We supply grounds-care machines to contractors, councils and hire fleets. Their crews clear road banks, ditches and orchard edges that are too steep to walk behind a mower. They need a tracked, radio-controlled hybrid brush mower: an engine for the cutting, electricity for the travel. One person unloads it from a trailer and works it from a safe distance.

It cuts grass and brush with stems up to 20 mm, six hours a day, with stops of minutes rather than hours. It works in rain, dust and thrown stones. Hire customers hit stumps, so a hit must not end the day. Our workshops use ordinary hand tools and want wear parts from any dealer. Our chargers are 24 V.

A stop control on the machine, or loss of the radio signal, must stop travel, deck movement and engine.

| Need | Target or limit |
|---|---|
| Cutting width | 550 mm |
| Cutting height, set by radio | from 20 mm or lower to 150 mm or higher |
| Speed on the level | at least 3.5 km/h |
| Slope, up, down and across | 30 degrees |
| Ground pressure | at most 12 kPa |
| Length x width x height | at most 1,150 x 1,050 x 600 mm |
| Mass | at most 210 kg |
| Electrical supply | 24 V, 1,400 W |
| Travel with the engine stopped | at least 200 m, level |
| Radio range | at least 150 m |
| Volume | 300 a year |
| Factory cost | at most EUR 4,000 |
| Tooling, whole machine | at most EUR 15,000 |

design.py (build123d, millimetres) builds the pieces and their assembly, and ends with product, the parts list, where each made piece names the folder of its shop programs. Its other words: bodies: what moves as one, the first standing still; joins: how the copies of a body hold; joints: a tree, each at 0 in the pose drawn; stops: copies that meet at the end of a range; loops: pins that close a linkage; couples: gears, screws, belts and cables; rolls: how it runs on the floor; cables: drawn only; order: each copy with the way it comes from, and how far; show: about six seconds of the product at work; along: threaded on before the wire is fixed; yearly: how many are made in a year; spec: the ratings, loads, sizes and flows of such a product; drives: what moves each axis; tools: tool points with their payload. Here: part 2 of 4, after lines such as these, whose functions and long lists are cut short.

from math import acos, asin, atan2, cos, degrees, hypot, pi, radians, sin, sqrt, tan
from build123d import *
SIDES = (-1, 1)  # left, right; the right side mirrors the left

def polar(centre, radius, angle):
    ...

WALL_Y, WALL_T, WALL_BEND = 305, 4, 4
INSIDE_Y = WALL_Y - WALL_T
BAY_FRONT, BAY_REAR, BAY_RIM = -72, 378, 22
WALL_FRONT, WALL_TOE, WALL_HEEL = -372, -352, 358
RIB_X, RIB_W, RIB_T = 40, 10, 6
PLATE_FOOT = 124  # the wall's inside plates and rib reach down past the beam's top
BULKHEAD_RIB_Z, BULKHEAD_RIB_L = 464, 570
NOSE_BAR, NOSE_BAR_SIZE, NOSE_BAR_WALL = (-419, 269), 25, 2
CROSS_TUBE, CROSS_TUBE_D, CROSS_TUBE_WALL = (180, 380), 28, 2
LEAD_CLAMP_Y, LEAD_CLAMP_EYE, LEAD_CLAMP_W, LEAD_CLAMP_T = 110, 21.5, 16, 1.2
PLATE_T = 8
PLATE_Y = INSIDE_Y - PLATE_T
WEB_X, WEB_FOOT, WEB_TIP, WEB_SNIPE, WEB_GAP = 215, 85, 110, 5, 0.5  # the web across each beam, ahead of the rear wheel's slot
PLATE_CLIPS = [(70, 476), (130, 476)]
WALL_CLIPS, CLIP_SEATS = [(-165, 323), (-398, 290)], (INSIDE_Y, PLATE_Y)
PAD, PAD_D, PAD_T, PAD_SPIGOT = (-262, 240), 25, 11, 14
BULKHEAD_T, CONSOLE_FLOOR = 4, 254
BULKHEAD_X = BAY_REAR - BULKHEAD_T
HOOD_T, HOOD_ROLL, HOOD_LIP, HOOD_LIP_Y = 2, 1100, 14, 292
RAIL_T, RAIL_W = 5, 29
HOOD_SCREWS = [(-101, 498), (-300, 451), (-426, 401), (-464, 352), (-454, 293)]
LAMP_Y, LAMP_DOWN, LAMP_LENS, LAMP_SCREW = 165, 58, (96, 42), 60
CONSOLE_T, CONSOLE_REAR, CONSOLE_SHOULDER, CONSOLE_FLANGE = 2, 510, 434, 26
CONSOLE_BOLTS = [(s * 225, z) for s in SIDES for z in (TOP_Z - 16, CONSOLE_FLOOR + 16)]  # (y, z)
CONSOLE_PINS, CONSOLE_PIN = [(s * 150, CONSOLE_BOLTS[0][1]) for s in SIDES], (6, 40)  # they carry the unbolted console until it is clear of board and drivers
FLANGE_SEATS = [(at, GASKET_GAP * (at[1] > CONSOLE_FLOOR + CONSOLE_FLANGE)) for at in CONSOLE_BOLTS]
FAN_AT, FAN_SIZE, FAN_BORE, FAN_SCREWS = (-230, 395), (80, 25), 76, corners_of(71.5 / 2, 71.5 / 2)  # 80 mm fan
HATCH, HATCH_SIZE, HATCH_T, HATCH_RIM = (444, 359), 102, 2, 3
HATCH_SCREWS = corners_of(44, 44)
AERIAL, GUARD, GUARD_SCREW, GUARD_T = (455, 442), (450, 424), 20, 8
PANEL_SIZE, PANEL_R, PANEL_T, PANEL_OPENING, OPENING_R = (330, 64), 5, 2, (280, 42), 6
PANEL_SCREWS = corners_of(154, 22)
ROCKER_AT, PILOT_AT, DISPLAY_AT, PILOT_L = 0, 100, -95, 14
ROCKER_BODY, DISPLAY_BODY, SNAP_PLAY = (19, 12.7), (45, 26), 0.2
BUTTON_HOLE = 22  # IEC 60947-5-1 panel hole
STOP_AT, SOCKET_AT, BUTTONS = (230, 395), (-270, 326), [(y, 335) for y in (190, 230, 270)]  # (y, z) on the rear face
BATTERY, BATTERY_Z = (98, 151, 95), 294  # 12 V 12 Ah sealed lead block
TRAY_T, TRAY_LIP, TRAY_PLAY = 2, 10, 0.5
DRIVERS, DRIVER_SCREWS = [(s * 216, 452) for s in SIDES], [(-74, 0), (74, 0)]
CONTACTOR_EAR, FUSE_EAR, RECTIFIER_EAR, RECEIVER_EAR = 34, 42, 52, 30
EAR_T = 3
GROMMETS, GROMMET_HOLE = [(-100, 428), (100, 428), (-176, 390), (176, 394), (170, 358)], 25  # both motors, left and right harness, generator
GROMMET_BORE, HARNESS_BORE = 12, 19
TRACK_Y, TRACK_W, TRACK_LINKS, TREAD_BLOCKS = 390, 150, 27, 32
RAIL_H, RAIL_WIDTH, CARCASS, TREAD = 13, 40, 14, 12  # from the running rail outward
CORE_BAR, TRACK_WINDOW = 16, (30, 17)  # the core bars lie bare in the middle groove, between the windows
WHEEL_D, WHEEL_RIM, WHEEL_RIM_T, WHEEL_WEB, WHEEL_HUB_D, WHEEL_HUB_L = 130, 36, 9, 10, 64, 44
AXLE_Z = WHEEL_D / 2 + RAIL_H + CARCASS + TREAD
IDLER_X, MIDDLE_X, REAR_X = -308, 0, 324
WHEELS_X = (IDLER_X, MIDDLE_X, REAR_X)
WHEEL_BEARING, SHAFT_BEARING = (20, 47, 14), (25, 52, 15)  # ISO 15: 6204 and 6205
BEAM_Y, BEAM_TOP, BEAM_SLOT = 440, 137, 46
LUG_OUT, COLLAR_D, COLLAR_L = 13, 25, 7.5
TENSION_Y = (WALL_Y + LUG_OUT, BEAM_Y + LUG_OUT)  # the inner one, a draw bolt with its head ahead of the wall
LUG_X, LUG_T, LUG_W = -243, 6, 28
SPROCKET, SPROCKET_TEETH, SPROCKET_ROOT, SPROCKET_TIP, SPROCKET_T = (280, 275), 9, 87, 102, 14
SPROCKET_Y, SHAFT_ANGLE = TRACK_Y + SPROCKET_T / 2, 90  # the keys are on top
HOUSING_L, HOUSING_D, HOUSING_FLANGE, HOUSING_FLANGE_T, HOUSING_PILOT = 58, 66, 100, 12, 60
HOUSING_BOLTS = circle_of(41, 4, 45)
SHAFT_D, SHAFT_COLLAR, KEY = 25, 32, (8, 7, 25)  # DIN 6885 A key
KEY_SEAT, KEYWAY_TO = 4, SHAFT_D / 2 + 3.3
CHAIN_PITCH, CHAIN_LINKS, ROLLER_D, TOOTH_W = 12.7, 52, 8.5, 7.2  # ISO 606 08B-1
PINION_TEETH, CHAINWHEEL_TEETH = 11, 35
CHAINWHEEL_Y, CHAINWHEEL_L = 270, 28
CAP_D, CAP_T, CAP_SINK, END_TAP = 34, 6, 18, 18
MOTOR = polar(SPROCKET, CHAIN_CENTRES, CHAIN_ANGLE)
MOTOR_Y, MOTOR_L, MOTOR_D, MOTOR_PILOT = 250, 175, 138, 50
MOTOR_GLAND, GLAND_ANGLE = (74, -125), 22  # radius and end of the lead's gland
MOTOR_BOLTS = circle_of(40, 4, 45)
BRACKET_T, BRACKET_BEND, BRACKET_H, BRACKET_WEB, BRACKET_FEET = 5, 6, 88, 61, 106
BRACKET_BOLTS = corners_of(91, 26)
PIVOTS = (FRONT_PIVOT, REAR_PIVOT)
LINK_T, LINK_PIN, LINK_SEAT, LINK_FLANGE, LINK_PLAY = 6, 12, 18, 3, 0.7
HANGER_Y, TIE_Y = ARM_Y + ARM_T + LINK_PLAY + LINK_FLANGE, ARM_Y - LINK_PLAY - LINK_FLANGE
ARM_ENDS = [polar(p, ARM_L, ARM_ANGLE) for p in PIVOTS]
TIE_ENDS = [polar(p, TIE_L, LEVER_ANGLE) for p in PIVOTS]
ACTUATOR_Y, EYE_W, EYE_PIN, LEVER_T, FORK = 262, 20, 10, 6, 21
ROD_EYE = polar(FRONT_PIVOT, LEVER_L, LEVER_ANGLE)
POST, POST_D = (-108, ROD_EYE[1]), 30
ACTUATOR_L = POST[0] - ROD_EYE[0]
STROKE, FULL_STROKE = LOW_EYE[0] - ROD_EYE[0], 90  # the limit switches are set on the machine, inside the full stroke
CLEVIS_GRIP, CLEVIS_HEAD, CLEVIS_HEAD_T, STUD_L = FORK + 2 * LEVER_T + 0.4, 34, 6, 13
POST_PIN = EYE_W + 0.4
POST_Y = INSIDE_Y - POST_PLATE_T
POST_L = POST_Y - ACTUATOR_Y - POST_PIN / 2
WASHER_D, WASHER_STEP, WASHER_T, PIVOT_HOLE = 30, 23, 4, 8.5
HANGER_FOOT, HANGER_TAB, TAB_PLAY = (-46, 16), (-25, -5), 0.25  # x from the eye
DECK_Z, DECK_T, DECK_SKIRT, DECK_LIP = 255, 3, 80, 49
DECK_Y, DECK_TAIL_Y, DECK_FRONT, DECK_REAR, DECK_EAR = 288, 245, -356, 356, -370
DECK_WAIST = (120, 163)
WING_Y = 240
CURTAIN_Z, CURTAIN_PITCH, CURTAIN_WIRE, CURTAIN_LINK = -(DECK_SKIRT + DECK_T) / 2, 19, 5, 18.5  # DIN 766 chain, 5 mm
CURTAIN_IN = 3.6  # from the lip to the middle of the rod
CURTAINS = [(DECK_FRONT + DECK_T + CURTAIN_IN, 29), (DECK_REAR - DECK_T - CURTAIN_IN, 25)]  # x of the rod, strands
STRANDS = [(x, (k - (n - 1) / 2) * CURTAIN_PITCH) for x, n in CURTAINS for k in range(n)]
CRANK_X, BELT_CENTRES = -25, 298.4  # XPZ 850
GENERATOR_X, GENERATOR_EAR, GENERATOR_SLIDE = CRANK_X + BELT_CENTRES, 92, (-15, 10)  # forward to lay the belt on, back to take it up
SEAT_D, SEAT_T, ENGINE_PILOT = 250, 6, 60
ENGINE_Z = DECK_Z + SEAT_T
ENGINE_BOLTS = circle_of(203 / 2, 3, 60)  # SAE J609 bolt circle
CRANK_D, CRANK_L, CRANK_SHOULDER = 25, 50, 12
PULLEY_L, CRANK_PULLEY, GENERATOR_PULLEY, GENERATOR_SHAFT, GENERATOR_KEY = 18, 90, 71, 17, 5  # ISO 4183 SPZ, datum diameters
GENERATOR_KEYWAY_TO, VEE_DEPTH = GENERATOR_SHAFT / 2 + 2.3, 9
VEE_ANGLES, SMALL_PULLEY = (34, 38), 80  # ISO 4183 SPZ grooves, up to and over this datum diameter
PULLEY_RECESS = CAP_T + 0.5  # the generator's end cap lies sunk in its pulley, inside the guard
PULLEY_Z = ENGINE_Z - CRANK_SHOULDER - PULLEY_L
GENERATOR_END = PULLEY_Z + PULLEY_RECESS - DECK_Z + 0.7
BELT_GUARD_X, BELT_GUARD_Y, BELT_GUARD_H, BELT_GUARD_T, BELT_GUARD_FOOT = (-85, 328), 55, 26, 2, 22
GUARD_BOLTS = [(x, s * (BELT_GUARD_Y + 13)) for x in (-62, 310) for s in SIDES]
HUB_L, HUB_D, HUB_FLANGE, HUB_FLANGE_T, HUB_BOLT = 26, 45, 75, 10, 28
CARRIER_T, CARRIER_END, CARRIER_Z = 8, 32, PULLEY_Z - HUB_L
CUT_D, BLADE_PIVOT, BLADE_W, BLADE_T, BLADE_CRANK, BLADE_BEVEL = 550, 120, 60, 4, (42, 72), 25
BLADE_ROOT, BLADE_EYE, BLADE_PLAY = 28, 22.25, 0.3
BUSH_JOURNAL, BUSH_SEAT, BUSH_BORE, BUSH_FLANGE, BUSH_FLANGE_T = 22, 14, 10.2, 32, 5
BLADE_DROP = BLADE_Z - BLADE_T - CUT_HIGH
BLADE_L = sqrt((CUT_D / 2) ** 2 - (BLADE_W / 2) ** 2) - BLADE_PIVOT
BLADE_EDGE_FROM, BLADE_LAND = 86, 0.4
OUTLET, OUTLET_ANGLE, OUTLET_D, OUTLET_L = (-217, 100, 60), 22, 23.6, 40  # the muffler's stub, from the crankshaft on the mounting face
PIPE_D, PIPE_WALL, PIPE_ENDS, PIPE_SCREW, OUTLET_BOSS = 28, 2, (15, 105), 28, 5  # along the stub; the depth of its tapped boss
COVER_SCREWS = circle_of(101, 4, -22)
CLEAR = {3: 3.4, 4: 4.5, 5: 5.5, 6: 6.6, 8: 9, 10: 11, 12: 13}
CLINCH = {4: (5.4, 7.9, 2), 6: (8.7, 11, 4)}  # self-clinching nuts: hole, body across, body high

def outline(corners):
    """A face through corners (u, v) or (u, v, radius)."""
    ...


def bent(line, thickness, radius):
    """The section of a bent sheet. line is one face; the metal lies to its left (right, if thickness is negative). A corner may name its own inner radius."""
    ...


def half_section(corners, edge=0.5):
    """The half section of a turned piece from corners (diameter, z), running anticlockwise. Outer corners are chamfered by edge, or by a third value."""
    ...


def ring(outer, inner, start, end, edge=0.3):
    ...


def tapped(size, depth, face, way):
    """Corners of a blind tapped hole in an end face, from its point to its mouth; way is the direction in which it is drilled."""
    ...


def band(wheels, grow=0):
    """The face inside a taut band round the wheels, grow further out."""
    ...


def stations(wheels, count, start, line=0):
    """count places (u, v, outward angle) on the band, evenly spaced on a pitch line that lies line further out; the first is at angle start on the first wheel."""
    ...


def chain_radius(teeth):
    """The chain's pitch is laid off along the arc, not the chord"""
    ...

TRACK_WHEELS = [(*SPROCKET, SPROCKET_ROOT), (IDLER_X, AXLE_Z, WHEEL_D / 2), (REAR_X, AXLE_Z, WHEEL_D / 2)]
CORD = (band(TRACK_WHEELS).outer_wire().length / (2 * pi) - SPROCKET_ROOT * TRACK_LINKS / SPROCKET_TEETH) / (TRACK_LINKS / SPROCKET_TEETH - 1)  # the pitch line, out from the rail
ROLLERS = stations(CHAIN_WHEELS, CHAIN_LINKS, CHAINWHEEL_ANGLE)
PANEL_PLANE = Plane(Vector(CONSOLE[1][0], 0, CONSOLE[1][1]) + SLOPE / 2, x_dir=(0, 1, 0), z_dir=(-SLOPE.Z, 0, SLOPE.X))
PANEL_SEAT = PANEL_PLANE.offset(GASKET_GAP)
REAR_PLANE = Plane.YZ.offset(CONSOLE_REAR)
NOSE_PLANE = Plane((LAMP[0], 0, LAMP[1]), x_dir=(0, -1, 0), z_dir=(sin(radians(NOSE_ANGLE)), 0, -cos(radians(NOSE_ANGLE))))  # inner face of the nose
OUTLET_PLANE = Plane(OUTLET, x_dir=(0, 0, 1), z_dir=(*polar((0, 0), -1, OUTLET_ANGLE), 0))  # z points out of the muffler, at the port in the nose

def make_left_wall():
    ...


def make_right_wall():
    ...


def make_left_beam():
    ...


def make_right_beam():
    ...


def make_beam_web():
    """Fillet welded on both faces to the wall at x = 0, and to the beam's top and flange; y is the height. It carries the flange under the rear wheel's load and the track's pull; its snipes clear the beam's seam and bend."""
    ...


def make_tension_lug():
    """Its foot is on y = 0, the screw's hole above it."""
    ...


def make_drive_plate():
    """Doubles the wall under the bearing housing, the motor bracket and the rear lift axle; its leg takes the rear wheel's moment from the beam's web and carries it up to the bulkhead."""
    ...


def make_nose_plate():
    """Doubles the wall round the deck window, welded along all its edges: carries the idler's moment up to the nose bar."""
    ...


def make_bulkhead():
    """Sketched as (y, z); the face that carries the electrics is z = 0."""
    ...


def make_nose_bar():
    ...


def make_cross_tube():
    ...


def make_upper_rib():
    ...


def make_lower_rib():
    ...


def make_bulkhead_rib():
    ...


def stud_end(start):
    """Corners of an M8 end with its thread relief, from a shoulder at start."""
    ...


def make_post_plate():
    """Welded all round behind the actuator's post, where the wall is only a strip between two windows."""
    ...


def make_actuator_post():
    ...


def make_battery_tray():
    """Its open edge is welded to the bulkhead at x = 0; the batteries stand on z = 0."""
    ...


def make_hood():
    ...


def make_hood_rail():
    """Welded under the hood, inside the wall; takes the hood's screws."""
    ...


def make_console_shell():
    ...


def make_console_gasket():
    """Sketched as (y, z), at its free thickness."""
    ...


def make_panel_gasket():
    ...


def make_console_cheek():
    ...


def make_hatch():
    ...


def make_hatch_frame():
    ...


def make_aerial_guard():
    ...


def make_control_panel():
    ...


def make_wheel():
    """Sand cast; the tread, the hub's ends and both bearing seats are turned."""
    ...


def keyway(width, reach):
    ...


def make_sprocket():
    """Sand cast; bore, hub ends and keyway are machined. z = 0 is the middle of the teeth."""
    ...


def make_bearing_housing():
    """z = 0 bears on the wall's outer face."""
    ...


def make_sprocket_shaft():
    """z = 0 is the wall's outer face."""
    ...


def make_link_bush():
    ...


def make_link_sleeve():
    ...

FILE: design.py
def make_clevis_pin():
    with BuildPart() as pin:
        revolve(half_section([(0, -CLEVIS_HEAD_T), (CLEVIS_HEAD, -CLEVIS_HEAD_T, 1.5), (CLEVIS_HEAD, 0), (EYE_PIN - 0.1, 0), (EYE_PIN - 0.1, CLEVIS_GRIP, 0), *stud_end(CLEVIS_GRIP)]), Axis.Z)
    return pin.part


def make_pivot_washer():
    with BuildPart() as disc:
        revolve(half_section([(PIVOT_HOLE, 0), (WASHER_D, 0), (WASHER_D, WASHER_T / 2, 0.5), (WASHER_STEP, WASHER_T / 2), (WASHER_STEP, WASHER_T, 1), (PIVOT_HOLE, WASHER_T, 0.3)], 0), Axis.Z)
    return disc.part


def make_guide_pad():
    """Steadies the raised deck sideways; its spigot passes through the nose plate."""
    with BuildPart() as pad:
        revolve(half_section([(5, 0), (PAD_SPIGOT, 0, 0.5), (PAD_SPIGOT, PLATE_T), (PAD_D, PLATE_T), (PAD_D, PAD_T, 2), (5, PAD_T)], 0), Axis.Z)
    return pad.part


# ---- Deck and cutter


def make_deck():
    """The top face is z = 0."""
    fold, side_y = 2 * DECK_T, DECK_Y - 2 * DECK_T
    front, rear, front_y, rear_y = DECK_FRONT + fold, DECK_REAR - fold, side_y - 4, WING_Y - 5
    half = [(front, front_y), (front + 3, front_y), (front + 3, side_y), (DECK_WAIST[0] - 4, side_y), (DECK_WAIST[0] - 4, side_y - 4), (DECK_WAIST[0] + 10, side_y - 4),
            (DECK_WAIST[1], DECK_TAIL_Y, 10), (rear - 3, DECK_TAIL_Y), (rear - 3, rear_y), (rear, rear_y)]
    with BuildPart() as deck:
        with BuildSketch():
            add(outline([(x, -y, *r) for x, y, *r in half] + half[::-1]))
            with Locations((CRANK_X, 0)):
                Circle(ENGINE_PILOT / 2 + 1, mode=Mode.SUBTRACT)
                with Locations(*ENGINE_BOLTS):
                    Circle(CLEAR[8] / 2, mode=Mode.SUBTRACT)
            with Locations((GENERATOR_X + sum(GENERATOR_SLIDE) / 2, 0)):
                SlotOverall(56, 40, mode=Mode.SUBTRACT)
                with Locations((0, -GENERATOR_EAR), (0, GENERATOR_EAR)):
                    SlotCenterToCenter(GENERATOR_SLIDE[1] - GENERATOR_SLIDE[0], CLEAR[8], mode=Mode.SUBTRACT)
            with Locations(*[(x + sum(HANGER_TAB) / 2, s * (HANGER_Y + LINK_T / 2)) for x, _ in ARM_ENDS for s in SIDES]):
                Rectangle(HANGER_TAB[1] - HANGER_TAB[0] + TAB_PLAY, LINK_T + TAB_PLAY, mode=Mode.SUBTRACT)
            with Locations(*GUARD_BOLTS):
                Circle(CLINCH[6][0] / 2, mode=Mode.SUBTRACT)
        extrude(amount=-DECK_T)
        for s in SIDES:
            knee = bent([(s * side_y, 0), (s * DECK_Y, 0), (s * DECK_Y, -fold)], -s * DECK_T, DECK_T)
            extrude(Plane.YZ.offset(front + 3) * knee, amount=DECK_WAIST[0] - 4 - front - 3)
            with BuildSketch(Plane.XZ.offset(-s * DECK_Y)):
                add(outline([(front + 3, -fold), (front + 3, -fold - 3), (DECK_EAR, -fold - 3, 4), (DECK_EAR + 12, -DECK_SKIRT, 10), (DECK_WAIST[0] - 4, -DECK_SKIRT), (DECK_WAIST[0] - 4, -fold)]))
                with Locations((CURTAINS[0][0], CURTAIN_Z)):
                    Circle(CLEAR[6] / 2, mode=Mode.SUBTRACT)
            extrude(amount=s * DECK_T)
        for way, x, root, half_width in ((-1, DECK_FRONT, front, front_y), (1, DECK_REAR, rear, rear_y)):
            extrude(Plane.XZ * bent([(root, 0), (x, 0), (x, -DECK_LIP)], -way * DECK_T, DECK_T), amount=half_width, both=True)
        with Locations(*[(x, y, CURTAIN_Z + 8) for x, y in STRANDS]):
            Box(20, CURTAIN_WIRE + 1, DECK_LIP, align=(Align.CENTER, Align.CENTER, Align.MAX), mode=Mode.SUBTRACT)  # the lips are combs that space the chains
        with Locations(*[(CURTAINS[1][0], s * rear_y, CURTAIN_Z + 8) for s in SIDES]):
            Box(20, 16, DECK_LIP, align=(Align.CENTER, Align.CENTER, Align.MAX), mode=Mode.SUBTRACT)  # room for the rear rod's nuts
    return deck.part


def make_deck_wing():
    """Carries the skirt on to the rear, clear of the chainwheel; turned over for the other side."""
    height = DECK_SKIRT - DECK_T
    inner = WING_Y - DECK_T / 2
    with BuildPart() as wing:
        extrude(bent([(DECK_WAIST[0] - 2, inner + 42), (DECK_WAIST[0] + 40, inner), (DECK_REAR + 6, inner)], DECK_T, DECK_T), amount=height / 2, both=True)
        with Locations(Plane.XZ.offset(-WING_Y)), Locations((CURTAINS[1][0], 0)):
            Hole(CLEAR[6] / 2, 2 * DECK_T)
    return wing.part


def make_curtain_lug():
    """A hook under the deck that the lip, at x = 0, closes round the curtain's rod; y is the height from the deck's top."""
    half, foot = CLEAR[6] / 2, -DECK_LIP - 2
    with BuildPart() as lug:
        extrude(outline([(DECK_T, -DECK_T), (0, -2 * DECK_T), (0, CURTAIN_Z + half), (CURTAIN_IN + half, CURTAIN_Z + half, 3), (CURTAIN_IN + half, CURTAIN_Z - half, 3),
                         (0, CURTAIN_Z - half), (0, foot), (14, foot, 6), (22, -DECK_T)]), amount=DECK_T / 2, both=True)
    return lug.part


def make_engine_seat():
    with BuildPart() as seat:
        with BuildSketch():
            Circle(SEAT_D / 2)
        extrude(amount=SEAT_T)
        Hole(ENGINE_PILOT / 2 + 0.2)
        with Locations(*ENGINE_BOLTS):
            Hole(CLEAR[8] / 2)
        with Locations(*[(x - CRANK_X, y) for x, y in GUARD_BOLTS[:2]]):
            Hole(CLINCH[6][1] / 2 + 1)
    return seat.part


def make_hanger():
    """The origin is its eye; a tab locates it in the deck for welding."""
    foot, (toe, heel), (first, last) = DECK_Z - ARM_ENDS[0][1], HANGER_FOOT, HANGER_TAB
    with BuildPart() as hanger:
        extrude(outline([(toe, foot), (first, foot), (first, foot - DECK_T), (last, foot - DECK_T), (last, foot), (heel, foot), (heel, 16, 15), (-12, 16, 15)]), amount=LINK_T / 2, both=True)
        Hole(LINK_SEAT / 2)
    return hanger.part


def make_belt_guard():
    """A closed pan over belt and both pulleys; its feet lie under the deck at z = 0, and it drains round the hub."""
    fold = 2 * BELT_GUARD_T + 2
    front, rear = BELT_GUARD_X[0] + fold, BELT_GUARD_X[1] - fold
    half = [(BELT_GUARD_Y, -BELT_GUARD_H), (BELT_GUARD_Y, -BELT_GUARD_T), (BELT_GUARD_Y + BELT_GUARD_FOOT, -BELT_GUARD_T)]
    with BuildPart() as guard:
        extrude(Plane.YZ.offset(front) * bent([(-y, z) for y, z in half[::-1]] + half, BELT_GUARD_T, BELT_GUARD_T), amount=rear - front)
        for way, root, x in zip(SIDES, (front, rear), BELT_GUARD_X):
            extrude(Plane.XZ * bent([(root, -BELT_GUARD_H), (x, -BELT_GUARD_H), (x, -1)], way * BELT_GUARD_T, BELT_GUARD_T), amount=BELT_GUARD_Y - fold, both=True)
        with Locations((CRANK_X, 0)):
            Hole(HUB_D / 2 + 3)
        with Locations(*GUARD_BOLTS):
            Hole(CLEAR[6] / 2)
    return guard.part


def vee(datum, deep):
    """Corners of an SPZ groove or belt about z = 0, from its lower rim to its upper one."""
    flank = tan(radians(VEE_ANGLES[datum > SMALL_PULLEY] / 2))
    return [(datum + 4, -4.25 - 2 * flank, 0), (datum - 2 * deep, -4.25 + deep * flank), (datum - 2 * deep, 4.25 - deep * flank), (datum + 4, 4.25 + 2 * flank, 0)]


def pulley(datum, bore, key, key_to, recess=0):
    with BuildPart() as wheel:
        groove = [(d, z + PULLEY_L / 2, *rest) for d, z, *rest in vee(datum, VEE_DEPTH)]
        foot = [(bore, recess), (CAP_D + 2, recess), (CAP_D + 2, 0)] if recess else [(bore, 0)]
        revolve(half_section([*foot, (datum + 4, 0), *groove, (datum + 4, PULLEY_L), (bore, PULLEY_L)]), Axis.Z)
        extrude(keyway(key, key_to), amount=PULLEY_L, mode=Mode.SUBTRACT)
    return wheel.part


def make_crank_pulley():
    return pulley(CRANK_PULLEY, CRANK_D, KEY[0], KEYWAY_TO)


def make_generator_pulley():
    return pulley(GENERATOR_PULLEY, GENERATOR_SHAFT, GENERATOR_KEY, GENERATOR_KEYWAY_TO, PULLEY_RECESS)


def make_blade_hub():
    """The carrier bears on z = 0, and two bolts drive it."""
    with BuildPart() as hub:
        revolve(half_section([(CRANK_D, 0), (HUB_FLANGE, 0), (HUB_FLANGE, HUB_FLANGE_T), (HUB_D, HUB_FLANGE_T), (HUB_D, HUB_L), (CRANK_D, HUB_L)]), Axis.Z)
        extrude(keyway(KEY[0], KEYWAY_TO), amount=HUB_L, mode=Mode.SUBTRACT)
        with Locations((0, -HUB_BOLT), (0, HUB_BOLT)):
            Hole(8 / 2)
    return hub.part


def make_blade_carrier():
    with BuildPart() as carrier:
        extrude(band([(0, -BLADE_PIVOT, CARRIER_END), (0, 0, 50)]), amount=-CARRIER_T)
        extrude(band([(0, BLADE_PIVOT, CARRIER_END), (0, 0, 50)]), amount=-CARRIER_T)
        Hole(10 / 2)
        with Locations((0, -HUB_BOLT), (0, HUB_BOLT)):
            Hole(8.3 / 2)
        with Locations((0, -BLADE_PIVOT), (0, BLADE_PIVOT)):
            Hole(BUSH_SEAT / 2)
    return carrier.part


def make_blade_bush():
    """The blade's hardened pivot. Its shoulder is clamped to the carrier at z = 0 and leaves the blade free; its spigot takes the blade's pull off the bolt."""
    neck, bore, spigot = -BLADE_T - BLADE_PLAY, BUSH_BORE, BUSH_SEAT - 0.15
    foot, top = neck - BUSH_FLANGE_T, CARRIER_T - 0.5
    with BuildPart() as bush:
        revolve(half_section([(bore, foot), (BUSH_FLANGE, foot), (BUSH_FLANGE, neck), (BUSH_JOURNAL, neck), (BUSH_JOURNAL, 0), (spigot, 0), (spigot, top), (bore, top)], 0.3), Axis.Z)
    return bush.part


def make_blade():
    """Its root lies under the carrier at z = 0; the end is cranked down below all bolt heads and bevelled on the leading edge."""
    edge = BLADE_LAND - BLADE_DROP - BLADE_T
    with BuildPart() as blade:
        extrude(Plane.XZ * bent([(-BLADE_ROOT, 0), (BLADE_CRANK[0], 0), (BLADE_CRANK[1], -BLADE_DROP), (BLADE_L, -BLADE_DROP)], -BLADE_T, 10), amount=BLADE_W / 2, both=True)
        Hole(BLADE_EYE / 2)
        bevel = outline([(-BLADE_W / 2, edge), (-BLADE_W / 2 + BLADE_T / tan(radians(BLADE_BEVEL)), edge + BLADE_T), (-BLADE_W / 2, edge + BLADE_T)])
        extrude(Plane.YZ.offset(BLADE_EDGE_FROM) * bevel, amount=BLADE_L, mode=Mode.SUBTRACT)
    return blade.part


def make_tail_pipe():
    """Pushed over the muffler's stub along z. It takes the exhaust past the air cleaner and aims it at the port in the nose, or under the nose when the deck is down."""
    with BuildPart() as pipe:
        revolve(ring(PIPE_D, PIPE_D - 2 * PIPE_WALL, *PIPE_ENDS, 0), Axis.Z)
        with Locations(Plane.YZ.offset(PIPE_D / 2)), Locations((0, PIPE_SCREW)):
            Hole(CLEAR[4] / 2, PIPE_D / 2)
    return pipe.part


# ---- Bought units

UP = (Align.CENTER, Align.CENTER, Align.MIN)
DOWN = (Align.CENTER, Align.CENTER, Align.MAX)


def frustum(foot, top, height):
    low, high = [Vector(*p) for p in foot], [Vector(*p, height) for p in top]
    sides = [[low[k - 1], low[k], high[k], high[k - 1]] for k in range(len(low))]
    return Solid(Shell([Face(Wire.make_polygon(corners)) for corners in (low, high, *sides)]))


def make_track():
    """Endless rubber track with steel cords and core bars; the sprocket's teeth enter its windows. Its middle plane is y = 0."""
    def at(x, z, angle, out):
        x, z = polar((x, z), out, angle)
        return Plane((x, 0, z), x_dir=(sin(radians(angle)), 0, -cos(radians(angle))), z_dir=(cos(radians(angle)), 0, sin(radians(angle)))).location

    def block(s):
        foot = [(-27, 9), (27, 9), (27, 40), (19, 48), (19, TRACK_W / 2), (-19, TRACK_W / 2), (-19, 48), (-27, 40)]
        top = [(-16, 12), (16, 12), (16, 33), (4, 45), (4, TRACK_W / 2), (-4, TRACK_W / 2), (-4, 45), (-16, 33)]
        return frustum([(x, s * y) for x, y in foot], [(x, s * y) for x, y in top], TREAD + 5)

    def horn(s):
        root = RAIL_WIDTH / 2
        return frustum([(x, s * y) for x, y in ((-18, root), (18, root), (18, root + 18), (-18, root + 18))],
                       [(x, s * y) for x, y in ((-3, root + 2), (3, root + 2), (3, root + 9), (-3, root + 9))], -RAIL_H - 15)

    blocks, horns = [block(s) for s in SIDES], [horn(s) for s in SIDES]
    links = stations(TRACK_WHEELS, TRACK_LINKS, 70, CORD)
    treads = stations(TRACK_WHEELS, 2 * TREAD_BLOCKS, 70, RAIL_H + CARCASS)
    lugs = [(at(*place, RAIL_H + CARCASS - 5) * blocks[k % 2]).split(Plane.XY) for k, place in enumerate(treads)] + [at(*place, RAIL_H + 3) * one for place in links for one in horns]
    with BuildPart() as track:
        extrude(Plane.XZ * (band(TRACK_WHEELS, RAIL_H + CARCASS) - band(TRACK_WHEELS, RAIL_H)), amount=TRACK_W / 2, both=True)
        extrude(Plane.XZ * (band(TRACK_WHEELS, RAIL_H + 1) - band(TRACK_WHEELS)), amount=RAIL_WIDTH / 2, both=True)
        with Locations(*[at(*place, 0) for place in links]):
            Box(*TRACK_WINDOW, 2 * (RAIL_H + CARCASS + 2), mode=Mode.SUBTRACT)
        extrude(Plane.XZ * (band(TRACK_WHEELS, RAIL_H + CARCASS + 1) - band(TRACK_WHEELS, CORE_BAR)), amount=TRACK_WINDOW[1] / 2, both=True, mode=Mode.SUBTRACT)
        add(Compound(lugs))
    return track.part


def chain_teeth(teeth):
    """08B-1 tooth form with a gap on +x."""
    pitch_r = chain_radius(teeth)
    with BuildSketch() as plan:
        Circle(pitch_r + 3.5)
        with PolarLocations(pitch_r, teeth):
            add(band([(0, 0, ROLLER_D / 2 + 0.03), (7, 0, ROLLER_D / 2 + 2.4)]), mode=Mode.SUBTRACT)
    return plan.sketch


def make_chainwheel():
    with BuildPart() as wheel:
        extrude(chain_teeth(CHAINWHEEL_TEETH), amount=TOOTH_W)
        Cylinder(25, CHAINWHEEL_L, align=UP)
        Hole(SHAFT_D / 2)
        extrude(Rot(0, 0, 180) * keyway(KEY[0], KEYWAY_TO), amount=CHAINWHEEL_L, mode=Mode.SUBTRACT)
    return wheel.part


def make_pinion():
    with BuildPart() as pinion:
        extrude(chain_teeth(PINION_TEETH), amount=TOOTH_W)
        Cylinder(14.5, 13, align=DOWN)  # clear of the chain's plates
        Hole(17 / 2)
        extrude(keyway(5, 10.8), amount=20, both=True, mode=Mode.SUBTRACT)
    return pinion.part


def make_chain():
    """Rollers and plates as one solid; its middle plane is y = 0."""
    links = []
    for k, (a, b) in enumerate(zip(ROLLERS, ROLLERS[1:] + ROLLERS[:1])):
        plate = Plane.XZ * band([(*a[:2], 5.8), (*b[:2], 5.8)])
        links += [Solid.extrude(Pos(0, s * (3.9 + 1.7 * (k % 2)), 0) * plate, (0, s * 1.5, 0)) for s in SIDES]
    with BuildPart() as chain:
        with BuildSketch(Plane.XZ):
            with Locations(*[place[:2] for place in ROLLERS]):
                Circle(ROLLER_D / 2)
        extrude(amount=8.4, both=True)
        add(Compound(links))
    return chain.part


def make_gearmotor():
    """Mounting face on z = 0, lead gland near +x."""
    with BuildPart() as motor:
        revolve(half_section([(0, -MOTOR_L), (30, -MOTOR_L), (30, 3 - MOTOR_L), (MOTOR_D - 12, 3 - MOTOR_L, 5), (MOTOR_D - 12, -160), (MOTOR_D, -160), (MOTOR_D, -152), (MOTOR_D - 16, -152),
                              (MOTOR_D - 16, -84), (MOTOR_D, -84), (MOTOR_D, -76), (MOTOR_D - 14, -76), (MOTOR_D - 14, -66, 4), (98, -66), (98, 0), (MOTOR_PILOT, 0), (MOTOR_PILOT, 3),
                              (22.2, 3), (22.2, -30), (0, -30)], 1), Axis.Z)
        with Locations((0, 0, -118)), PolarLocations(MOTOR_D / 2 - 6, 24, 7.5):
            Box(10, 5, 68)
        for z, align in ((-160, DOWN), (-76, UP)):
            with Locations((0, 0, z)), PolarLocations(MOTOR_D / 2 - 5.5, 6, 30):
                Cylinder(4.5, 7, align=align)
        with Locations((*polar((0, 0), MOTOR_GLAND[0], GLAND_ANGLE), MOTOR_GLAND[1])):
            Cylinder(9, 30, align=DOWN)
        with Locations(*MOTOR_BOLTS):
            Hole(8 / 2, 16)
    return motor.part


def make_gearmotor_shaft():
    seat, end = CHAINWHEEL_Y - 13 - MOTOR_Y, CHAINWHEEL_Y + TOOTH_W - MOTOR_Y - 0.7
    with BuildPart() as shaft:
        revolve(half_section([(0, -29.9), (22, -29.9), (22, seat), (17, seat), (17, end), (12, end), (12, end + 18), (0, end + 18)], 0.3), Axis.Z)
        extrude(Pos(0, 0, seat + 2) * keyway(5, 10.5), amount=15)
    return shaft.part


def make_actuator():
    """The origin is its rear eye; the rod leaves toward -x."""
    with BuildPart() as case:
        with BuildSketch(Plane.YZ.offset(-62)):
            with Locations((0, -4)):
                RectangleRounded(46, 122, 16)
        extrude(amount=20)
        with Locations(Plane.YZ):
            with Locations((0, 0, -42)):
                Cylinder(EYE_W / 2 - 0.5, 36, align=UP)
            with Locations((0, -46, -62)):
                Cylinder(17, 128, align=DOWN)
        with Locations(Plane.XZ):
            Cylinder(11, EYE_W)
            Hole(EYE_PIN / 2, EYE_W)
    return case.part


def make_actuator_tube():
    with BuildPart() as tube:
        revolve(half_section([(0, 0), (42, 0), (42, 14), (48, 14), (48, 98), (50, 98), (50, 105), (20.2, 105), (20.2, 1), (0, 1)], 0.4), Axis.Z)
    return tube.part


def make_actuator_rod():
    """Telescopes into the tube; the origin is its eye."""
    with BuildPart() as rod:
        with Locations(Plane.YZ.offset(6)):
            Cylinder(19.8 / 2, ACTUATOR_L - 64 - (STROKE + FULL_STROKE) / 2 - 6, align=UP)
        with Locations(Plane.XZ):
            Cylinder(11, EYE_W)
            Hole(EYE_PIN / 2, EYE_W)
    return rod.part


def make_engine_block():
    """Crankcase, finned barrel, head and starter. The mounting face is z = 0, the crankshaft is the z axis."""
    with BuildPart() as block:
        revolve(half_section([(30.2, -9), (ENGINE_PILOT, -9), (ENGINE_PILOT, 0), (176, 0), (190, 34), (190, 42), (176, 42), (176, 110), (0, 110), (0, 40), (30.2, 40)], 1), Axis.Z)
        with Locations(*ENGINE_BOLTS):
            Cylinder(15, 26, align=UP)
            Hole(8 / 2, 20)
        with Locations((-135, 0, 68)):
            Box(120, 74, 66)
        with Locations(*[(x, 0, 68) for x in range(-180, -95, 12)]):
            Box(3, 104, 84)
        with BuildSketch(Plane.YZ.offset(-195)):
            with Locations((0, 68)):
                RectangleRounded(86, 72, 14)
        extrude(amount=-30, taper=8)
        with Locations((35, -108, 44)):
            Cylinder(28, 66, align=UP)  # starter
        with Locations((-140, 0, 66)):
            Box(30, 124, 30)  # inlet and exhaust ports
    return block.part


def make_engine_cowl():
    """Fan cowl, fuel tank with its cap, oil filler, breather and air cleaner."""
    with BuildPart() as cowl:
        extrude(Pos(0, 0, 110) * band([(0, 0, 114), (-150, 0, 58)]), amount=52)
        fillet(cowl.edges().group_by(Axis.Z)[-1], 10)
        extrude(Pos(112, 0, 110) * outline([(x, y, 26) for x, y in ((-48, -125), (48, -125), (48, 125), (-48, 125))]), amount=46, taper=4)
        for x, y, size, top in ((125, -70, 56, 32), (135, 45, 50, 59)):
            cap = [(0, 0), (size - 8, 0), (size - 8, top - 16), (size, top - 16), (size, top, 3), (size - 18, top), (size - 18, top + 1), (0, top + 1)]
            revolve(Pos(x, y, 150) * half_section(cap, 0), Axis((x, y, 0), (0, 0, 1)))
        breather = [(0, 0), (40, 0), (40, 40), (22, 48), (22, 80), (40, 84), (40, 92), (30, 96), (38, 100), (38, 112, 4), (0, 112)]
        revolve(Pos(109, 136, 112) * half_section(breather, 0), Axis((109, 136, 0), (0, 0, 1)))
        with BuildSketch(Plane.XY.offset(40)):
            with Locations((-165, -117)):
                RectangleRounded(110, 110, 16)
        extrude(amount=70)
        with Locations((-150, -70, 110)):
            Box(70, 60, 24, align=UP)
    return cowl.part


def make_recoil_cover():
    """Stands on the cowl at z = 0."""
    with BuildPart() as cover:
        revolve(half_section([(0, 0), (204, 0), (204, 10, 3), (184, 10), (174, 72, 6), (80, 72), (76, 75), (0, 75), (0, 68), (166, 68), (174, 14), (150, 14), (150, 56), (0, 56)], 0), Axis.Z)
        with Locations((0, 0, 40)), PolarLocations(89, 36):
            Box(18, 8, 36, mode=Mode.SUBTRACT)
        with BuildSketch(Plane.XY.offset(66)):
            for radius in (77, 64, 51):
                Circle(radius + 4)
                Circle(radius - 4, mode=Mode.SUBTRACT)
            with PolarLocations(60, 12, 15):
                Rectangle(60, 4, mode=Mode.SUBTRACT)
        extrude(amount=10, mode=Mode.SUBTRACT)
        with Locations(*COVER_SCREWS):
            Cylinder(9, 10, align=UP)
        with Locations(Rot(0, 0, -52)):
            with Locations((98, 0, 22)):
                Box(34, 20, 24)
            with Locations(Pos(116, 0, 30) * Rot(90, 0, 0)):
                Cylinder(10, 70)  # starter grip
    return cover.part


def make_cover_screw():
    """The flanged head of a screw that holds the recoil cover."""
    with BuildPart() as head:
        Cylinder(6.5, 1.2, align=UP)
        extrude(hexagon(8), amount=6.5)
    return head.part


def make_muffler():
    with BuildPart() as can:
        with BuildSketch(Plane.XY.offset(28)):
            with Locations((-160, 105)):
                RectangleRounded(130, 86, 20)
        extrude(amount=76)
        with Locations(OUTLET_PLANE):
            Cylinder(OUTLET_D / 2, OUTLET_L, align=UP)
            Cylinder(10, OUTLET_L, align=UP, mode=Mode.SUBTRACT)
            with Locations(Pos(OUTLET_D / 2, 0, PIPE_SCREW) * Rot(0, 90, 0)):
                with Locations((0, 0, -1)):
                    Cylinder(4, OUTLET_BOSS - 1, align=DOWN)
                Hole(4 / 2, OUTLET_D / 2)
    return can.part


def make_crankshaft():
    with BuildPart() as shaft:
        revolve(half_section([(0, 30 - CRANK_L), (9.525, 30 - CRANK_L), (9.525, -CRANK_L), (CRANK_D, -CRANK_L), (CRANK_D, -CRANK_SHOULDER), (30, -CRANK_SHOULDER), (30, 39.9), (0, 39.9)], 0.3), Axis.Z)
        with Locations((CRANK_D / 2 - 4, 0, 2 - CRANK_L)):
            Box(KEY[1], KEY[0], CRANK_L - CRANK_SHOULDER - 4, align=(Align.MIN, Align.CENTER, Align.MIN))
    return shaft.part


def make_generator():
    """Stands on z = 0."""
    with BuildPart() as case:
        revolve(half_section([(22.2, 0), (120, 0), (120, 22), (108, 22), (108, 82), (120, 82), (120, 104, 6), (0, 104), (0, 30), (22.2, 30)], 1), Axis.Z)
        with Locations((0, 0, 52)), PolarLocations(55, 20):
            Box(9, 4, 60)
        with BuildSketch():
            SlotOverall(2 * GENERATOR_EAR + 26, 26, rotation=90)
            Circle(20, mode=Mode.SUBTRACT)
        extrude(amount=14)
        with Locations((0, -GENERATOR_EAR), (0, GENERATOR_EAR)):
            Hole(8 / 2)
    return case.part


def make_generator_shaft():
    seat, end = PULLEY_Z + PULLEY_L - DECK_Z, GENERATOR_END
    with BuildPart() as shaft:
        revolve(half_section([*tapped(8, END_TAP, end, 1), (GENERATOR_SHAFT, end), (GENERATOR_SHAFT, seat), (22, seat), (22, 29.9), (0, 29.9)], 0.3), Axis.Z)
        extrude(Pos(GENERATOR_SHAFT / 2 - 3, 0, end + 0.5) * keyway(GENERATOR_KEY, GENERATOR_KEY), amount=10)
    return shaft.part


def make_belt():
    wheels = [(CRANK_X, 0, CRANK_PULLEY / 2), (GENERATOR_X, 0, GENERATOR_PULLEY / 2)]
    with BuildPart() as belt:
        section = Pos(CRANK_X, 0, 0) * Rot(0, 0, 180) * half_section(vee(CRANK_PULLEY, 6), 0)
        sweep(section, band(wheels).outer_wire())
    return belt.part


def make_curtain_chain():
    """Two links that hang from a rod along y through the origin. The lower one faces the blade broadside, 2 from its neighbours, and is too short to swing into it."""
    bend = 3.5 + CURTAIN_WIRE / 2
    straight = CURTAIN_LINK - 7
    with BuildPart() as strand:
        for k in range(2):
            path = band([(0, 0, bend), (0, -straight, bend)]).outer_wire()
            link = Solid.sweep(Face(Wire.make_circle(CURTAIN_WIRE / 2, Plane(path @ 0, z_dir=path % 0))), path)
            add(Pos(0, 0, -0.5 - k * (CURTAIN_LINK + 0.5)) * Rot(0, 0, 90 * k) * Rot(90, 0, 0) * link)
    return strand.part


def make_battery():
    with BuildPart() as block:
        Box(*BATTERY, align=UP)
        with Locations(*[(x, BATTERY[1] / 2 - 14, BATTERY[2]) for x in (-30, 30)]):
            Box(10, 10, 6, align=UP)
    return block.part


def eared_box(size, ear, posts=(), fins=None):
    """An electrical unit with a screw ear at each end, standing on z = 0; posts are its terminals, and cooling fins run from y = fins[0] to fins[1]."""
    with BuildPart() as unit:
        with BuildSketch():
            RectangleRounded(size[0], size[1], 3)
        extrude(amount=size[2])
        with BuildSketch():
            RectangleRounded(2 * ear + 12, min(size[1], 30), 3)
            with Locations((-ear, 0), (ear, 0)):
                Circle(CLEAR[4] / 2, mode=Mode.SUBTRACT)
        extrude(amount=EAR_T)
        for x, y in posts:
            with Locations((x, y, size[2])):
                Cylinder(3, 6, align=UP)
        if fins:
            with Locations((0, sum(fins) / 2, size[2])), GridLocations(10, 0, size[0] // 20 * 2, 1):
                Box(6, fins[1] - fins[0], 14, align=DOWN, mode=Mode.SUBTRACT)
    return unit.part


DRIVER_SIZE, CONTACTOR_SIZE, FUSE_SIZE, RECTIFIER_SIZE, RECEIVER_SIZE = (134, 76, 34), (54, 44, 56), (70, 44, 24), (90, 64, 34), (46, 28, 14)
DRIVER_POSTS = [(x, -26) for x in (-45, -15, 15, 45)]
CONTACTOR_POSTS, FUSE_POSTS, RECTIFIER_POSTS = [(-15, 10), (15, 10), (-15, -12), (15, -12)], [(-18, -10), (-18, 12), (22, 12), (22, -8)], [(-28, 20), (0, 20), (28, 20)]


def make_motor_driver():
    return eared_box(DRIVER_SIZE, DRIVER_SCREWS[1][0], DRIVER_POSTS, (-16, DRIVER_SIZE[1] / 2))


def make_contactor():
    return eared_box(CONTACTOR_SIZE, CONTACTOR_EAR, CONTACTOR_POSTS)


def make_fuse_holder():
    return eared_box(FUSE_SIZE, FUSE_EAR, FUSE_POSTS)


def make_rectifier():
    return eared_box(RECTIFIER_SIZE, RECTIFIER_EAR, RECTIFIER_POSTS, (-RECTIFIER_SIZE[1] / 2, 10))


def make_receiver():
    return eared_box(RECEIVER_SIZE, RECEIVER_EAR)


def revolved(corners, edge=0):
    with BuildPart() as part:
        revolve(half_section(corners, edge), Axis.Z)
    return part.part


def make_stop_button():
    return revolved([(0, -38), (18, -38), (18, -14), (BUTTON_HOLE, -14), (BUTTON_HOLE, 0), (29, 0), (29, 8), (18, 8), (18, 15), (40, 15), (40, 22), (30, 27), (0, 28)])


def make_push_button():
    return revolved([(0, -30), (18, -30), (18, -14), (BUTTON_HOLE, -14), (BUTTON_HOLE, 0), (26, 0), (26, 3, 1), (17, 3), (17, 5, 1), (0, 5)])


def make_charging_socket():
    """With its cap on."""
    return revolved([(0, -24), (18, -24), (18, -14), (BUTTON_HOLE, -14), (BUTTON_HOLE, 0), (28, 0), (28, 2), (25, 2), (25, 9, 1.5), (0, 9)])


def make_fan():
    """Blows toward -z; frame and impeller as one solid"""
    size, deep = FAN_SIZE
    with BuildPart() as fan:
        with BuildSketch():
            RectangleRounded(size, size, 4)
            Circle(FAN_BORE / 2, mode=Mode.SUBTRACT)
        extrude(amount=deep)
        with Locations((0, 0, 1)):
            Cylinder(16, deep - 3, align=UP)
        with Locations((0, 0, 2.5)), PolarLocations(27, 4, 45):
            Box(26, 3, 3)
        with Locations((0, 0, deep / 2 + 1)), PolarLocations(25, 7):
            Box(22, 17, 1.2, rotation=(50, 0, 0))
        with Locations(*FAN_SCREWS):
            Hole(CLEAR[4] / 2)
    return fan.part

def grommet_ring(bore):
    hole = GROMMET_HOLE
    return revolved([(bore, -BULKHEAD_T - 4), (hole - 1, -BULKHEAD_T - 4), (hole + 2.4, -BULKHEAD_T, 0), (hole, -BULKHEAD_T), (hole, 0), (hole + 5, 0, 0), (hole + 5, 3), (bore, 3)], 1)


def make_grommet():
    return grommet_ring(GROMMET_BORE)


def make_harness_grommet():
    return grommet_ring(HARNESS_BORE)


def make_pilot_lamp():
    return revolved([(0, -PILOT_L), (8, -PILOT_L), (8, 0), (10, 0), (10, 2), (6, 2), (6, 6, 1.8), (0, 6)])


def make_aerial():
    with BuildPart() as pod:
        with BuildSketch():
            RectangleRounded(38, 20, 4)
        extrude(amount=8, taper=10)
        Cylinder(5, 12, align=DOWN)
    return pod.part


def barbs(width):
    """The sprung barbs at the ends of a snap-in body whose bezel lies on z = 0."""
    return [Plane.XZ * outline([(s * width / 2, -PANEL_T), (s * (width / 2 + 0.5), -PANEL_T), (s * width / 2, -8)]) for s in SIDES]


def make_power_switch():
    with BuildPart() as switch:
        Box(*ROCKER_BODY, 11, align=DOWN)
        Box(7.8, 4.8, 17.1, align=DOWN)
        Box(21, 15, 2, align=UP)
        extrude(Plane.XZ * outline([(-8.3, 2), (8.3, 2), (8.3, 5.09), (-8.3, 3.08)]), amount=5, both=True)
        extrude(barbs(ROCKER_BODY[0]), amount=3, both=True)
    return switch.part


def make_display():
    with BuildPart() as display:
        Box(*DISPLAY_BODY, 18, align=DOWN)
        Box(DISPLAY_BODY[0] + 3, DISPLAY_BODY[1] + 3, 2, align=UP)
        with Locations((0, 0, 1.5)):
            Box(DISPLAY_BODY[0] - 6, DISPLAY_BODY[1] - 8, 1, align=UP, mode=Mode.SUBTRACT)
        extrude(barbs(DISPLAY_BODY[0]), amount=3, both=True)
    return display.part


def make_head_lamp():
    """Its flange lies behind the nose at z = 0."""
    with BuildPart() as lamp:
        with BuildSketch():
            SlotOverall(2 * LAMP_SCREW + 22, LAMP_LENS[1] + 8)
        extrude(amount=-20)
        with BuildSketch():
            SlotOverall(*LAMP_LENS)
        extrude(amount=HOOD_T + 2)
        with Locations((-LAMP_SCREW, 0), (LAMP_SCREW, 0)):
            Hole(4 / 2, 12)
    return lamp.part


def make_cable_clip():
    """Its foot lies on z = 0; the cable runs along x, 12 from the screw."""
    with BuildPart() as clip:
        with BuildSketch():
            with Locations((0, 2)):
                Rectangle(12, 16)
        extrude(amount=2)
        with Locations(Plane.YZ), Locations((12, 6)):
            Cylinder(6, 12)
            Hole(5, 12)
        Hole(CLEAR[5] / 2)
    return clip.part


def make_lead_clamp():
    """A ribbed strap round the cross tube, which runs along z, with an eye on +x for a motor's lead."""
    with BuildPart() as clamp:
        Cylinder(CROSS_TUBE_D / 2 + LEAD_CLAMP_T, LEAD_CLAMP_W)
        with Locations((0, 0, -6), (0, 0, 6)):
            Cylinder(CROSS_TUBE_D / 2 + 2 * LEAD_CLAMP_T, LEAD_CLAMP_T)
        with Locations((LEAD_CLAMP_EYE, 0)):
            Cylinder(GROMMET_BORE / 2 + LEAD_CLAMP_T, LEAD_CLAMP_W)
            Hole(GROMMET_BORE / 2)
        Hole(CROSS_TUBE_D / 2)
    return clamp.part


# ---- Standard parts

HEX = {4: (7, 2.8, 3.2, 5), 5: (8, 3.5, 4.7, 6.2), 6: (10, 4, 5.2, 7), 8: (13, 5.3, 6.8, 9.2), 10: (16, 6.4, 8.4, 11.4), 12: (18, 7.5, 10.8, 14.4)}  # across flats; head, nut, locknut high
WASHERS = {6: (12, 6.4, 1.6), 8: (16, 8.4, 1.6), 10: (20, 10.5, 2), 12: (24, 13, 2.5)}
BUTTON_HEADS = {3: (5.7, 1.65, 2), 4: (7.6, 2.2, 2.5), 5: (9.5, 2.75, 3), 6: (10.5, 3.3, 4), 8: (14, 4.4, 5)}  # across, high, key


def hexagon(flats):
    with BuildSketch() as plan:
        RegularPolygon(flats / 2, 6, major_radius=False)
    return plan.sketch


def hex_bolt(size, length, head=None):
    flats, high = head or HEX[size][:2]
    with BuildPart() as bolt:
        extrude(hexagon(flats), amount=high)
        Cylinder(size / 2, length, align=DOWN)
    return bolt.part


def plain_nut(size, flats, high):
    with BuildPart() as nut:
        extrude(hexagon(flats), amount=high)
        Hole(size / 2)
    return nut.part


def locknut(size):
    flats, _, high, whole = HEX[size]
    with BuildPart() as nut:
        extrude(hexagon(flats), amount=high)
        Cylinder(0.45 * flats, whole, align=UP)
        Hole(size / 2)
    return nut.part


def clinch_nut(size):
    shank, body, high = CLINCH[size]
    return revolved([(size, -0.9), (shank, -0.9), (shank, 0), (body, 0), (body, high), (size, high)])


def washer(size):
    outer, bore, thick = WASHERS[size]
    return revolved([(bore, 0), (outer, 0), (outer, thick), (bore, thick)])


def button_screw(size, length):
    across, high, key = BUTTON_HEADS[size]
    with BuildPart() as screw:
        revolve(half_section([(0, -length), (size, -length), (size, 0), (across, 0), (across, 0.15 * high), (0.85 * across, 0.55 * high), (0.45 * across, high), (0, high)], 0), Axis.Z)
        extrude(Pos(0, 0, high) * hexagon(key), amount=-0.6 * high, mode=Mode.SUBTRACT)
    return screw.part


def axle_bolt():
    with BuildPart() as screw:
        revolve(half_section([(0, -25), (12, -25), (12, 0), (18, 0), (18, 12, 1.1), (0, 12)], 0), Axis.Z)
        extrude(Pos(0, 0, 12) * hexagon(10), amount=-6.6, mode=Mode.SUBTRACT)
    return screw.part


def tapping_screw(size, length, head, high):
    return revolved([(0, -length), (0.2 * size, -length), (size, 0.8 * size - length), (size, 0), (head, 0), (head, high, 1), (0, high)])


def countersunk_screw(length):
    with BuildPart() as screw:
        revolve(half_section([(0, -length), (8, -length), (8, -4.96), (17.9, 0), (0, 0)], 0), Axis.Z)
        extrude(hexagon(5), amount=-3.5, mode=Mode.SUBTRACT)
    return screw.part


def plain_rod(size, start, end):
    return revolved([(0, start), (size, start), (size, end), (0, end)])


def inner_ring(bearing):
    bore, _, width = bearing
    return revolved([(bore, 0, 0.6), (bore + 8.6, 0), (bore + 8.6, width), (bore, width, 0.6)])


def outer_ring(bearing):
    """With its seals."""
    bore, outer, width = bearing
    return revolved([(bore + 8.8, 0.3), (outer - 6, 0.3), (outer - 6, 0), (outer, 0, 0.6), (outer, width, 0.6), (outer - 6, width), (outer - 6, width - 0.3), (bore + 8.8, width - 0.3)])


def make_key():
    """Lies along z with its seat on x = 0."""
    with BuildPart() as key:
        with BuildSketch(Plane.YZ):
            SlotOverall(KEY[2], KEY[0], rotation=90)
        extrude(amount=KEY[1])
    return key.part


# ---- Places


def outward(side, at, y, angle=0):
    """On an axis across the machine through at = (x, z), y from the middle; +z points out, +x at angle from the rear toward the top."""
    return Plane((at[0], side * y, at[1]), x_dir=(cos(radians(angle)), 0, sin(radians(angle))), z_dir=(0, side, 0)).location


def inward(side, at, y, angle=0):
    return outward(-side, at, -y, angle)


def upright(y, at=(0, 0), angle=0):
    """For a plate that is sketched as (x, z)."""
    return outward(-1, at, -y, angle)


def lengthwise(x, y, z, way=1):
    return Plane((x, y, z), x_dir=(0, 1, 0), z_dir=(way, 0, 0)).location


def on_bulkhead(at, above=0):
    return lengthwise(BAY_REAR + above, *at)


def under_deck(x, y, z=DECK_Z - DECK_T):
    return Pos(x, y, z) * Rot(180, 0, 0)


def moved(at, by):
    return at[0] + by[0], at[1] + by[1]


WHEEL_PLACES = [(s, (x, AXLE_Z)) for s in SIDES for x in WHEELS_X]
AXLE_PLACES = [(s, at) for s, at in WHEEL_PLACES if at[0] != IDLER_X]
WHEEL_SEATS = [outward(s, at, y) for s, at in WHEEL_PLACES for y in (TRACK_Y - WHEEL_HUB_L / 2, TRACK_Y + WHEEL_HUB_L / 2 - WHEEL_BEARING[2])]
SHAFT_SEATS = [outward(s, SPROCKET, y) for s in SIDES for y in (INSIDE_Y, WALL_Y + HOUSING_L - SHAFT_BEARING[2])]
LUGS = [(s, x, y) for s in SIDES for x, y in zip((WALL_TOE, LUG_X), TENSION_Y)]
DRAW_BOLTS, TENSIONERS = ([s * y for s in SIDES] for y in TENSION_Y)
CAPS = [place for s in SIDES for place in (inward(s, SPROCKET, CHAINWHEEL_Y), outward(s, SPROCKET, SPROCKET_Y))] + [under_deck(GENERATOR_X, 0, PULLEY_Z + PULLEY_RECESS)]
PIVOT_ENDS = [(s, p) for p in PIVOTS for s in SIDES]
LINK_EYES = [outward(s, at, HANGER_Y) for at in ARM_ENDS for s in SIDES] + [inward(s, at, TIE_Y) for s in SIDES for at in TIE_ENDS]
FORK_Y = ACTUATOR_Y + FORK / 2 + LEVER_T
PIN_ENDS = [inward(s, ROD_EYE, FORK_Y - CLEVIS_GRIP) for s in SIDES] + [inward(s, POST, POST_Y - POST_L - POST_PIN) for s in SIDES]
BRACKET_HEADS = [inward(s, moved(MOTOR, b), PLATE_Y - BRACKET_T) for s in SIDES for b in BRACKET_BOLTS]
HOUSING_HEADS = [inward(s, moved(SPROCKET, b), PLATE_Y) for s in SIDES for b in HOUSING_BOLTS]
GENERATOR_HEADS = [under_deck(GENERATOR_X, s * GENERATOR_EAR) for s in SIDES]
ENGINE_HEADS = [under_deck(CRANK_X + x, y) for x, y in ENGINE_BOLTS]
SHAFT_NUTS = [outward(s, MOTOR, CHAINWHEEL_Y + TOOTH_W) for s in SIDES]
CLIPS = [inward(s, at, y, 90 * (1 - s)) for s in SIDES for at, y in (*zip(WALL_CLIPS, CLIP_SEATS), *[(at, PLATE_Y) for at in PLATE_CLIPS])]
ENGINE = Pos(CRANK_X, 0, ENGINE_Z)
RECOIL = ENGINE * Pos(0, 0, 162)
CHAIN_Y = CHAINWHEEL_Y + TOOTH_W / 2
BATTERY_X = BAY_REAR + BATTERY[0] / 2 + TRAY_PLAY
CURTAIN_RODS = [(x, DECK_Z + CURTAIN_Z) for x, _ in CURTAINS]

if __name__ == "__main__":
    wheel, track, sprocket, housing, shaft, key = make_wheel(), make_track(), make_sprocket(), make_bearing_housing(), make_sprocket_shaft(), make_key()
    chain, chainwheel, pinion, gearmotor, output = make_chain(), make_chainwheel(), make_pinion(), make_gearmotor(), make_gearmotor_shaft()
    wheel_inner, wheel_outer, shaft_inner, shaft_outer = inner_ring(WHEEL_BEARING), outer_ring(WHEEL_BEARING), inner_ring(SHAFT_BEARING), outer_ring(SHAFT_BEARING)
    strand, link_bush, sleeve, clip = make_curtain_chain(), make_link_bush(), make_link_sleeve(), make_cable_clip()
    m8_washer, m8x20, m5x10, m4x8, m4x10 = washer(8), hex_bolt(8, 20), button_screw(5, 10), button_screw(4, 8), button_screw(4, 10)
    assembly = Compound(children=[
        Pos(0, -WALL_Y, 0) * make_left_wall(),  # Left wall-1
        Pos(0, WALL_Y, 0) * make_right_wall(),  # Right wall-1
        Pos(0, -WALL_Y, 0) * make_left_beam(),  # Left beam-1
        Pos(0, WALL_Y, 0) * make_right_beam(),  # Right beam-1
        *[Plane((WEB_X, s * WALL_Y, 0), x_dir=(0, s, 0), z_dir=(s, 0, 0)).location * make_beam_web() for s in SIDES],  # Beam web
        *[Plane((x + LUG_T * (s < 0), s * (y - LUG_OUT), AXLE_Z), x_dir=(0, 0, -1), z_dir=(s, 0, 0)).location * make_tension_lug() for s, x, y in LUGS],  # Tension lug
        *[upright(s * (PLATE_Y + PLATE_T / 2)) * make_drive_plate() for s in SIDES],  # Drive plate
        *[upright(s * (PLATE_Y + PLATE_T / 2)) * make_nose_plate() for s in SIDES],  # Nose plate
        on_bulkhead((0, 0)) * make_bulkhead(),  # Bulkhead-1
        outward(1, (BULKHEAD_X - RIB_T / 2, BULKHEAD_RIB_Z), -BULKHEAD_RIB_L / 2, 90) * make_bulkhead_rib(),  # Bulkhead rib-1
        *[on_bulkhead(at, -BULKHEAD_T) * revolved([(0, 0), (CONSOLE_PIN[0], 0), CONSOLE_PIN, (0, CONSOLE_PIN[1])], 0.6) for at in CONSOLE_PINS],  # Console pin
        upright(0, NOSE_BAR) * make_nose_bar(),  # Nose bar-1
        upright(0, CROSS_TUBE) * make_cross_tube(),  # Cross tube-1
        *[outward(s, CROSS_TUBE, LEAD_CLAMP_Y, 90) * make_lead_clamp() for s in SIDES],  # Lead clamp
        *[Pos(RIB_X, s * (INSIDE_Y - RIB_T / 2), PLATE_FOOT) * make_upper_rib() for s in SIDES],  # Upper rib
        *[Pos(RIB_X, s * (WALL_Y + RIB_T / 2), BEAM_TOP) * make_lower_rib() for s in SIDES],  # Lower rib
        *[inward(s, POST, INSIDE_Y) * make_post_plate() for s in SIDES],  # Post plate
        *[inward(s, POST, POST_Y) * make_actuator_post() for s in SIDES],  # Actuator post
        Pos(BAY_REAR, 0, BATTERY_Z) * make_battery_tray(),  # Battery tray-1
        *[inward(s, PAD, INSIDE_Y) * make_guide_pad() for s in SIDES],  # Guide pad
        *[place * clip for place in CLIPS],  # Cable clip
        *[outward(s, at, WALL_Y) * button_screw(5, 14) for s in SIDES for at in (WALL_CLIPS[0], PAD)],  # Wall screw
        *[outward(s, WALL_CLIPS[1], WALL_Y) * button_screw(5, 22) for s in SIDES],  # Nose screw
        *[inward(s, at, y - 2) * locknut(5) for s in SIDES for at, y in zip(WALL_CLIPS, CLIP_SEATS)],  # Clip nut
        *[inward(s, at, PLATE_Y - 2) * button_screw(5, 8) for s in SIDES for at in PLATE_CLIPS],  # Clip screw

        make_hood(),  # Hood-1
        *[upright(s * (INSIDE_Y - 0.3 - RAIL_T / 2)) * make_hood_rail() for s in SIDES],  # Hood rail
        *[outward(s, at, WALL_Y) * m5x10 for s in SIDES for at in HOOD_SCREWS],  # Hood screw
        *[NOSE_PLANE.location * Pos(s * LAMP_Y, 0) * make_head_lamp() for s in SIDES],  # Head lamp
        *[NOSE_PLANE.location * Pos(s * LAMP_Y + u * LAMP_SCREW, 0, HOOD_T) * m4x10 for s in SIDES for u in SIDES],  # Lamp screw
        make_console_shell(),  # Console shell-1
        *[upright(s * (WALL_Y - CONSOLE_T / 2)) * make_console_cheek() for s in SIDES],  # Console cheek
        *[on_bulkhead(at, gap + CONSOLE_T) * clinch_nut(6) for at, gap in FLANGE_SEATS],  # Clinch nut
        on_bulkhead((0, 0)) * make_console_gasket(),  # Console gasket-1
        *[on_bulkhead(at) * washer(6) for at, gap in FLANGE_SEATS if gap],  # Console washer
        *[inward(s, moved(HATCH, at), WALL_Y - CONSOLE_T) * clinch_nut(4) for s in SIDES for at in HATCH_SCREWS],  # Hatch nut
        *[lengthwise(BULKHEAD_X, *at, -1) * hex_bolt(6, 12) for at in CONSOLE_BOLTS],  # Console bolt
        *[outward(s, HATCH, WALL_Y) * make_hatch() for s in SIDES],  # Hatch
        *[outward(s, HATCH, WALL_Y + HATCH_T) * make_hatch_frame() for s in SIDES],  # Hatch frame
        *[outward(s, moved(HATCH, at), WALL_Y + HATCH_T + HATCH_RIM) * m4x10 for s in SIDES for at in HATCH_SCREWS],  # Hatch screw
        *[outward(s, AERIAL, WALL_Y) * make_aerial() for s in SIDES],  # Aerial
        *[inward(s, AERIAL, WALL_Y - CONSOLE_T) * plain_nut(10, 16, 5) for s in SIDES],  # Aerial nut
        *[outward(s, GUARD, WALL_Y, 90 * (1 + s)) * make_aerial_guard() for s in SIDES],  # Aerial guard
        *[inward(s, moved(GUARD, (u * GUARD_SCREW, 0)), WALL_Y - CONSOLE_T) * tapping_screw(2.9, 9.5, 5.5, 2.4) for s in SIDES for u in SIDES],  # Guard screw
        *[PANEL_PLANE.location * Pos(*at, -CONSOLE_T) * Rot(180, 0, 0) * clinch_nut(4) for at in PANEL_SCREWS],  # Panel nut
        PANEL_PLANE.location * make_panel_gasket(),  # Panel gasket-1
        *[PANEL_PLANE.location * Pos(at) * washer(6) for at in PANEL_SCREWS],  # Panel washer
        PANEL_SEAT.location * make_control_panel(),  # Control panel-1
        *[PANEL_SEAT.location * Pos(*at, PANEL_T) * m4x10 for at in PANEL_SCREWS],  # Panel screw
        PANEL_SEAT.location * Pos(ROCKER_AT, 0, PANEL_T) * make_power_switch(),  # Power switch-1
        PANEL_SEAT.location * Pos(DISPLAY_AT, 0, PANEL_T) * make_display(),  # Display-1
        PANEL_SEAT.location * Pos(PILOT_AT, 0, PANEL_T) * make_pilot_lamp(),  # Pilot lamp-1
        PANEL_SEAT.location * Pos(PILOT_AT, 0, -4) * plain_nut(8, 13, 4),  # Lamp nut-1
        REAR_PLANE.location * Pos(STOP_AT) * make_stop_button(),  # Stop button-1
        *[REAR_PLANE.location * Pos(at) * make_push_button() for at in BUTTONS],  # Push button
        REAR_PLANE.location * Pos(SOCKET_AT) * make_charging_socket(),  # Charging socket-1
        *[lengthwise(CONSOLE_REAR - CONSOLE_T, *at, -1) * plain_nut(BUTTON_HOLE, 27, 5) for at in (STOP_AT, *BUTTONS, SOCKET_AT)],  # Button nut
        lengthwise(CONSOLE_REAR - CONSOLE_T, *FAN_AT, -1) * make_fan(),  # Fan-1
        *[REAR_PLANE.location * Pos(moved(FAN_AT, at)) * button_screw(4, 35) for at in FAN_SCREWS],  # Fan screw
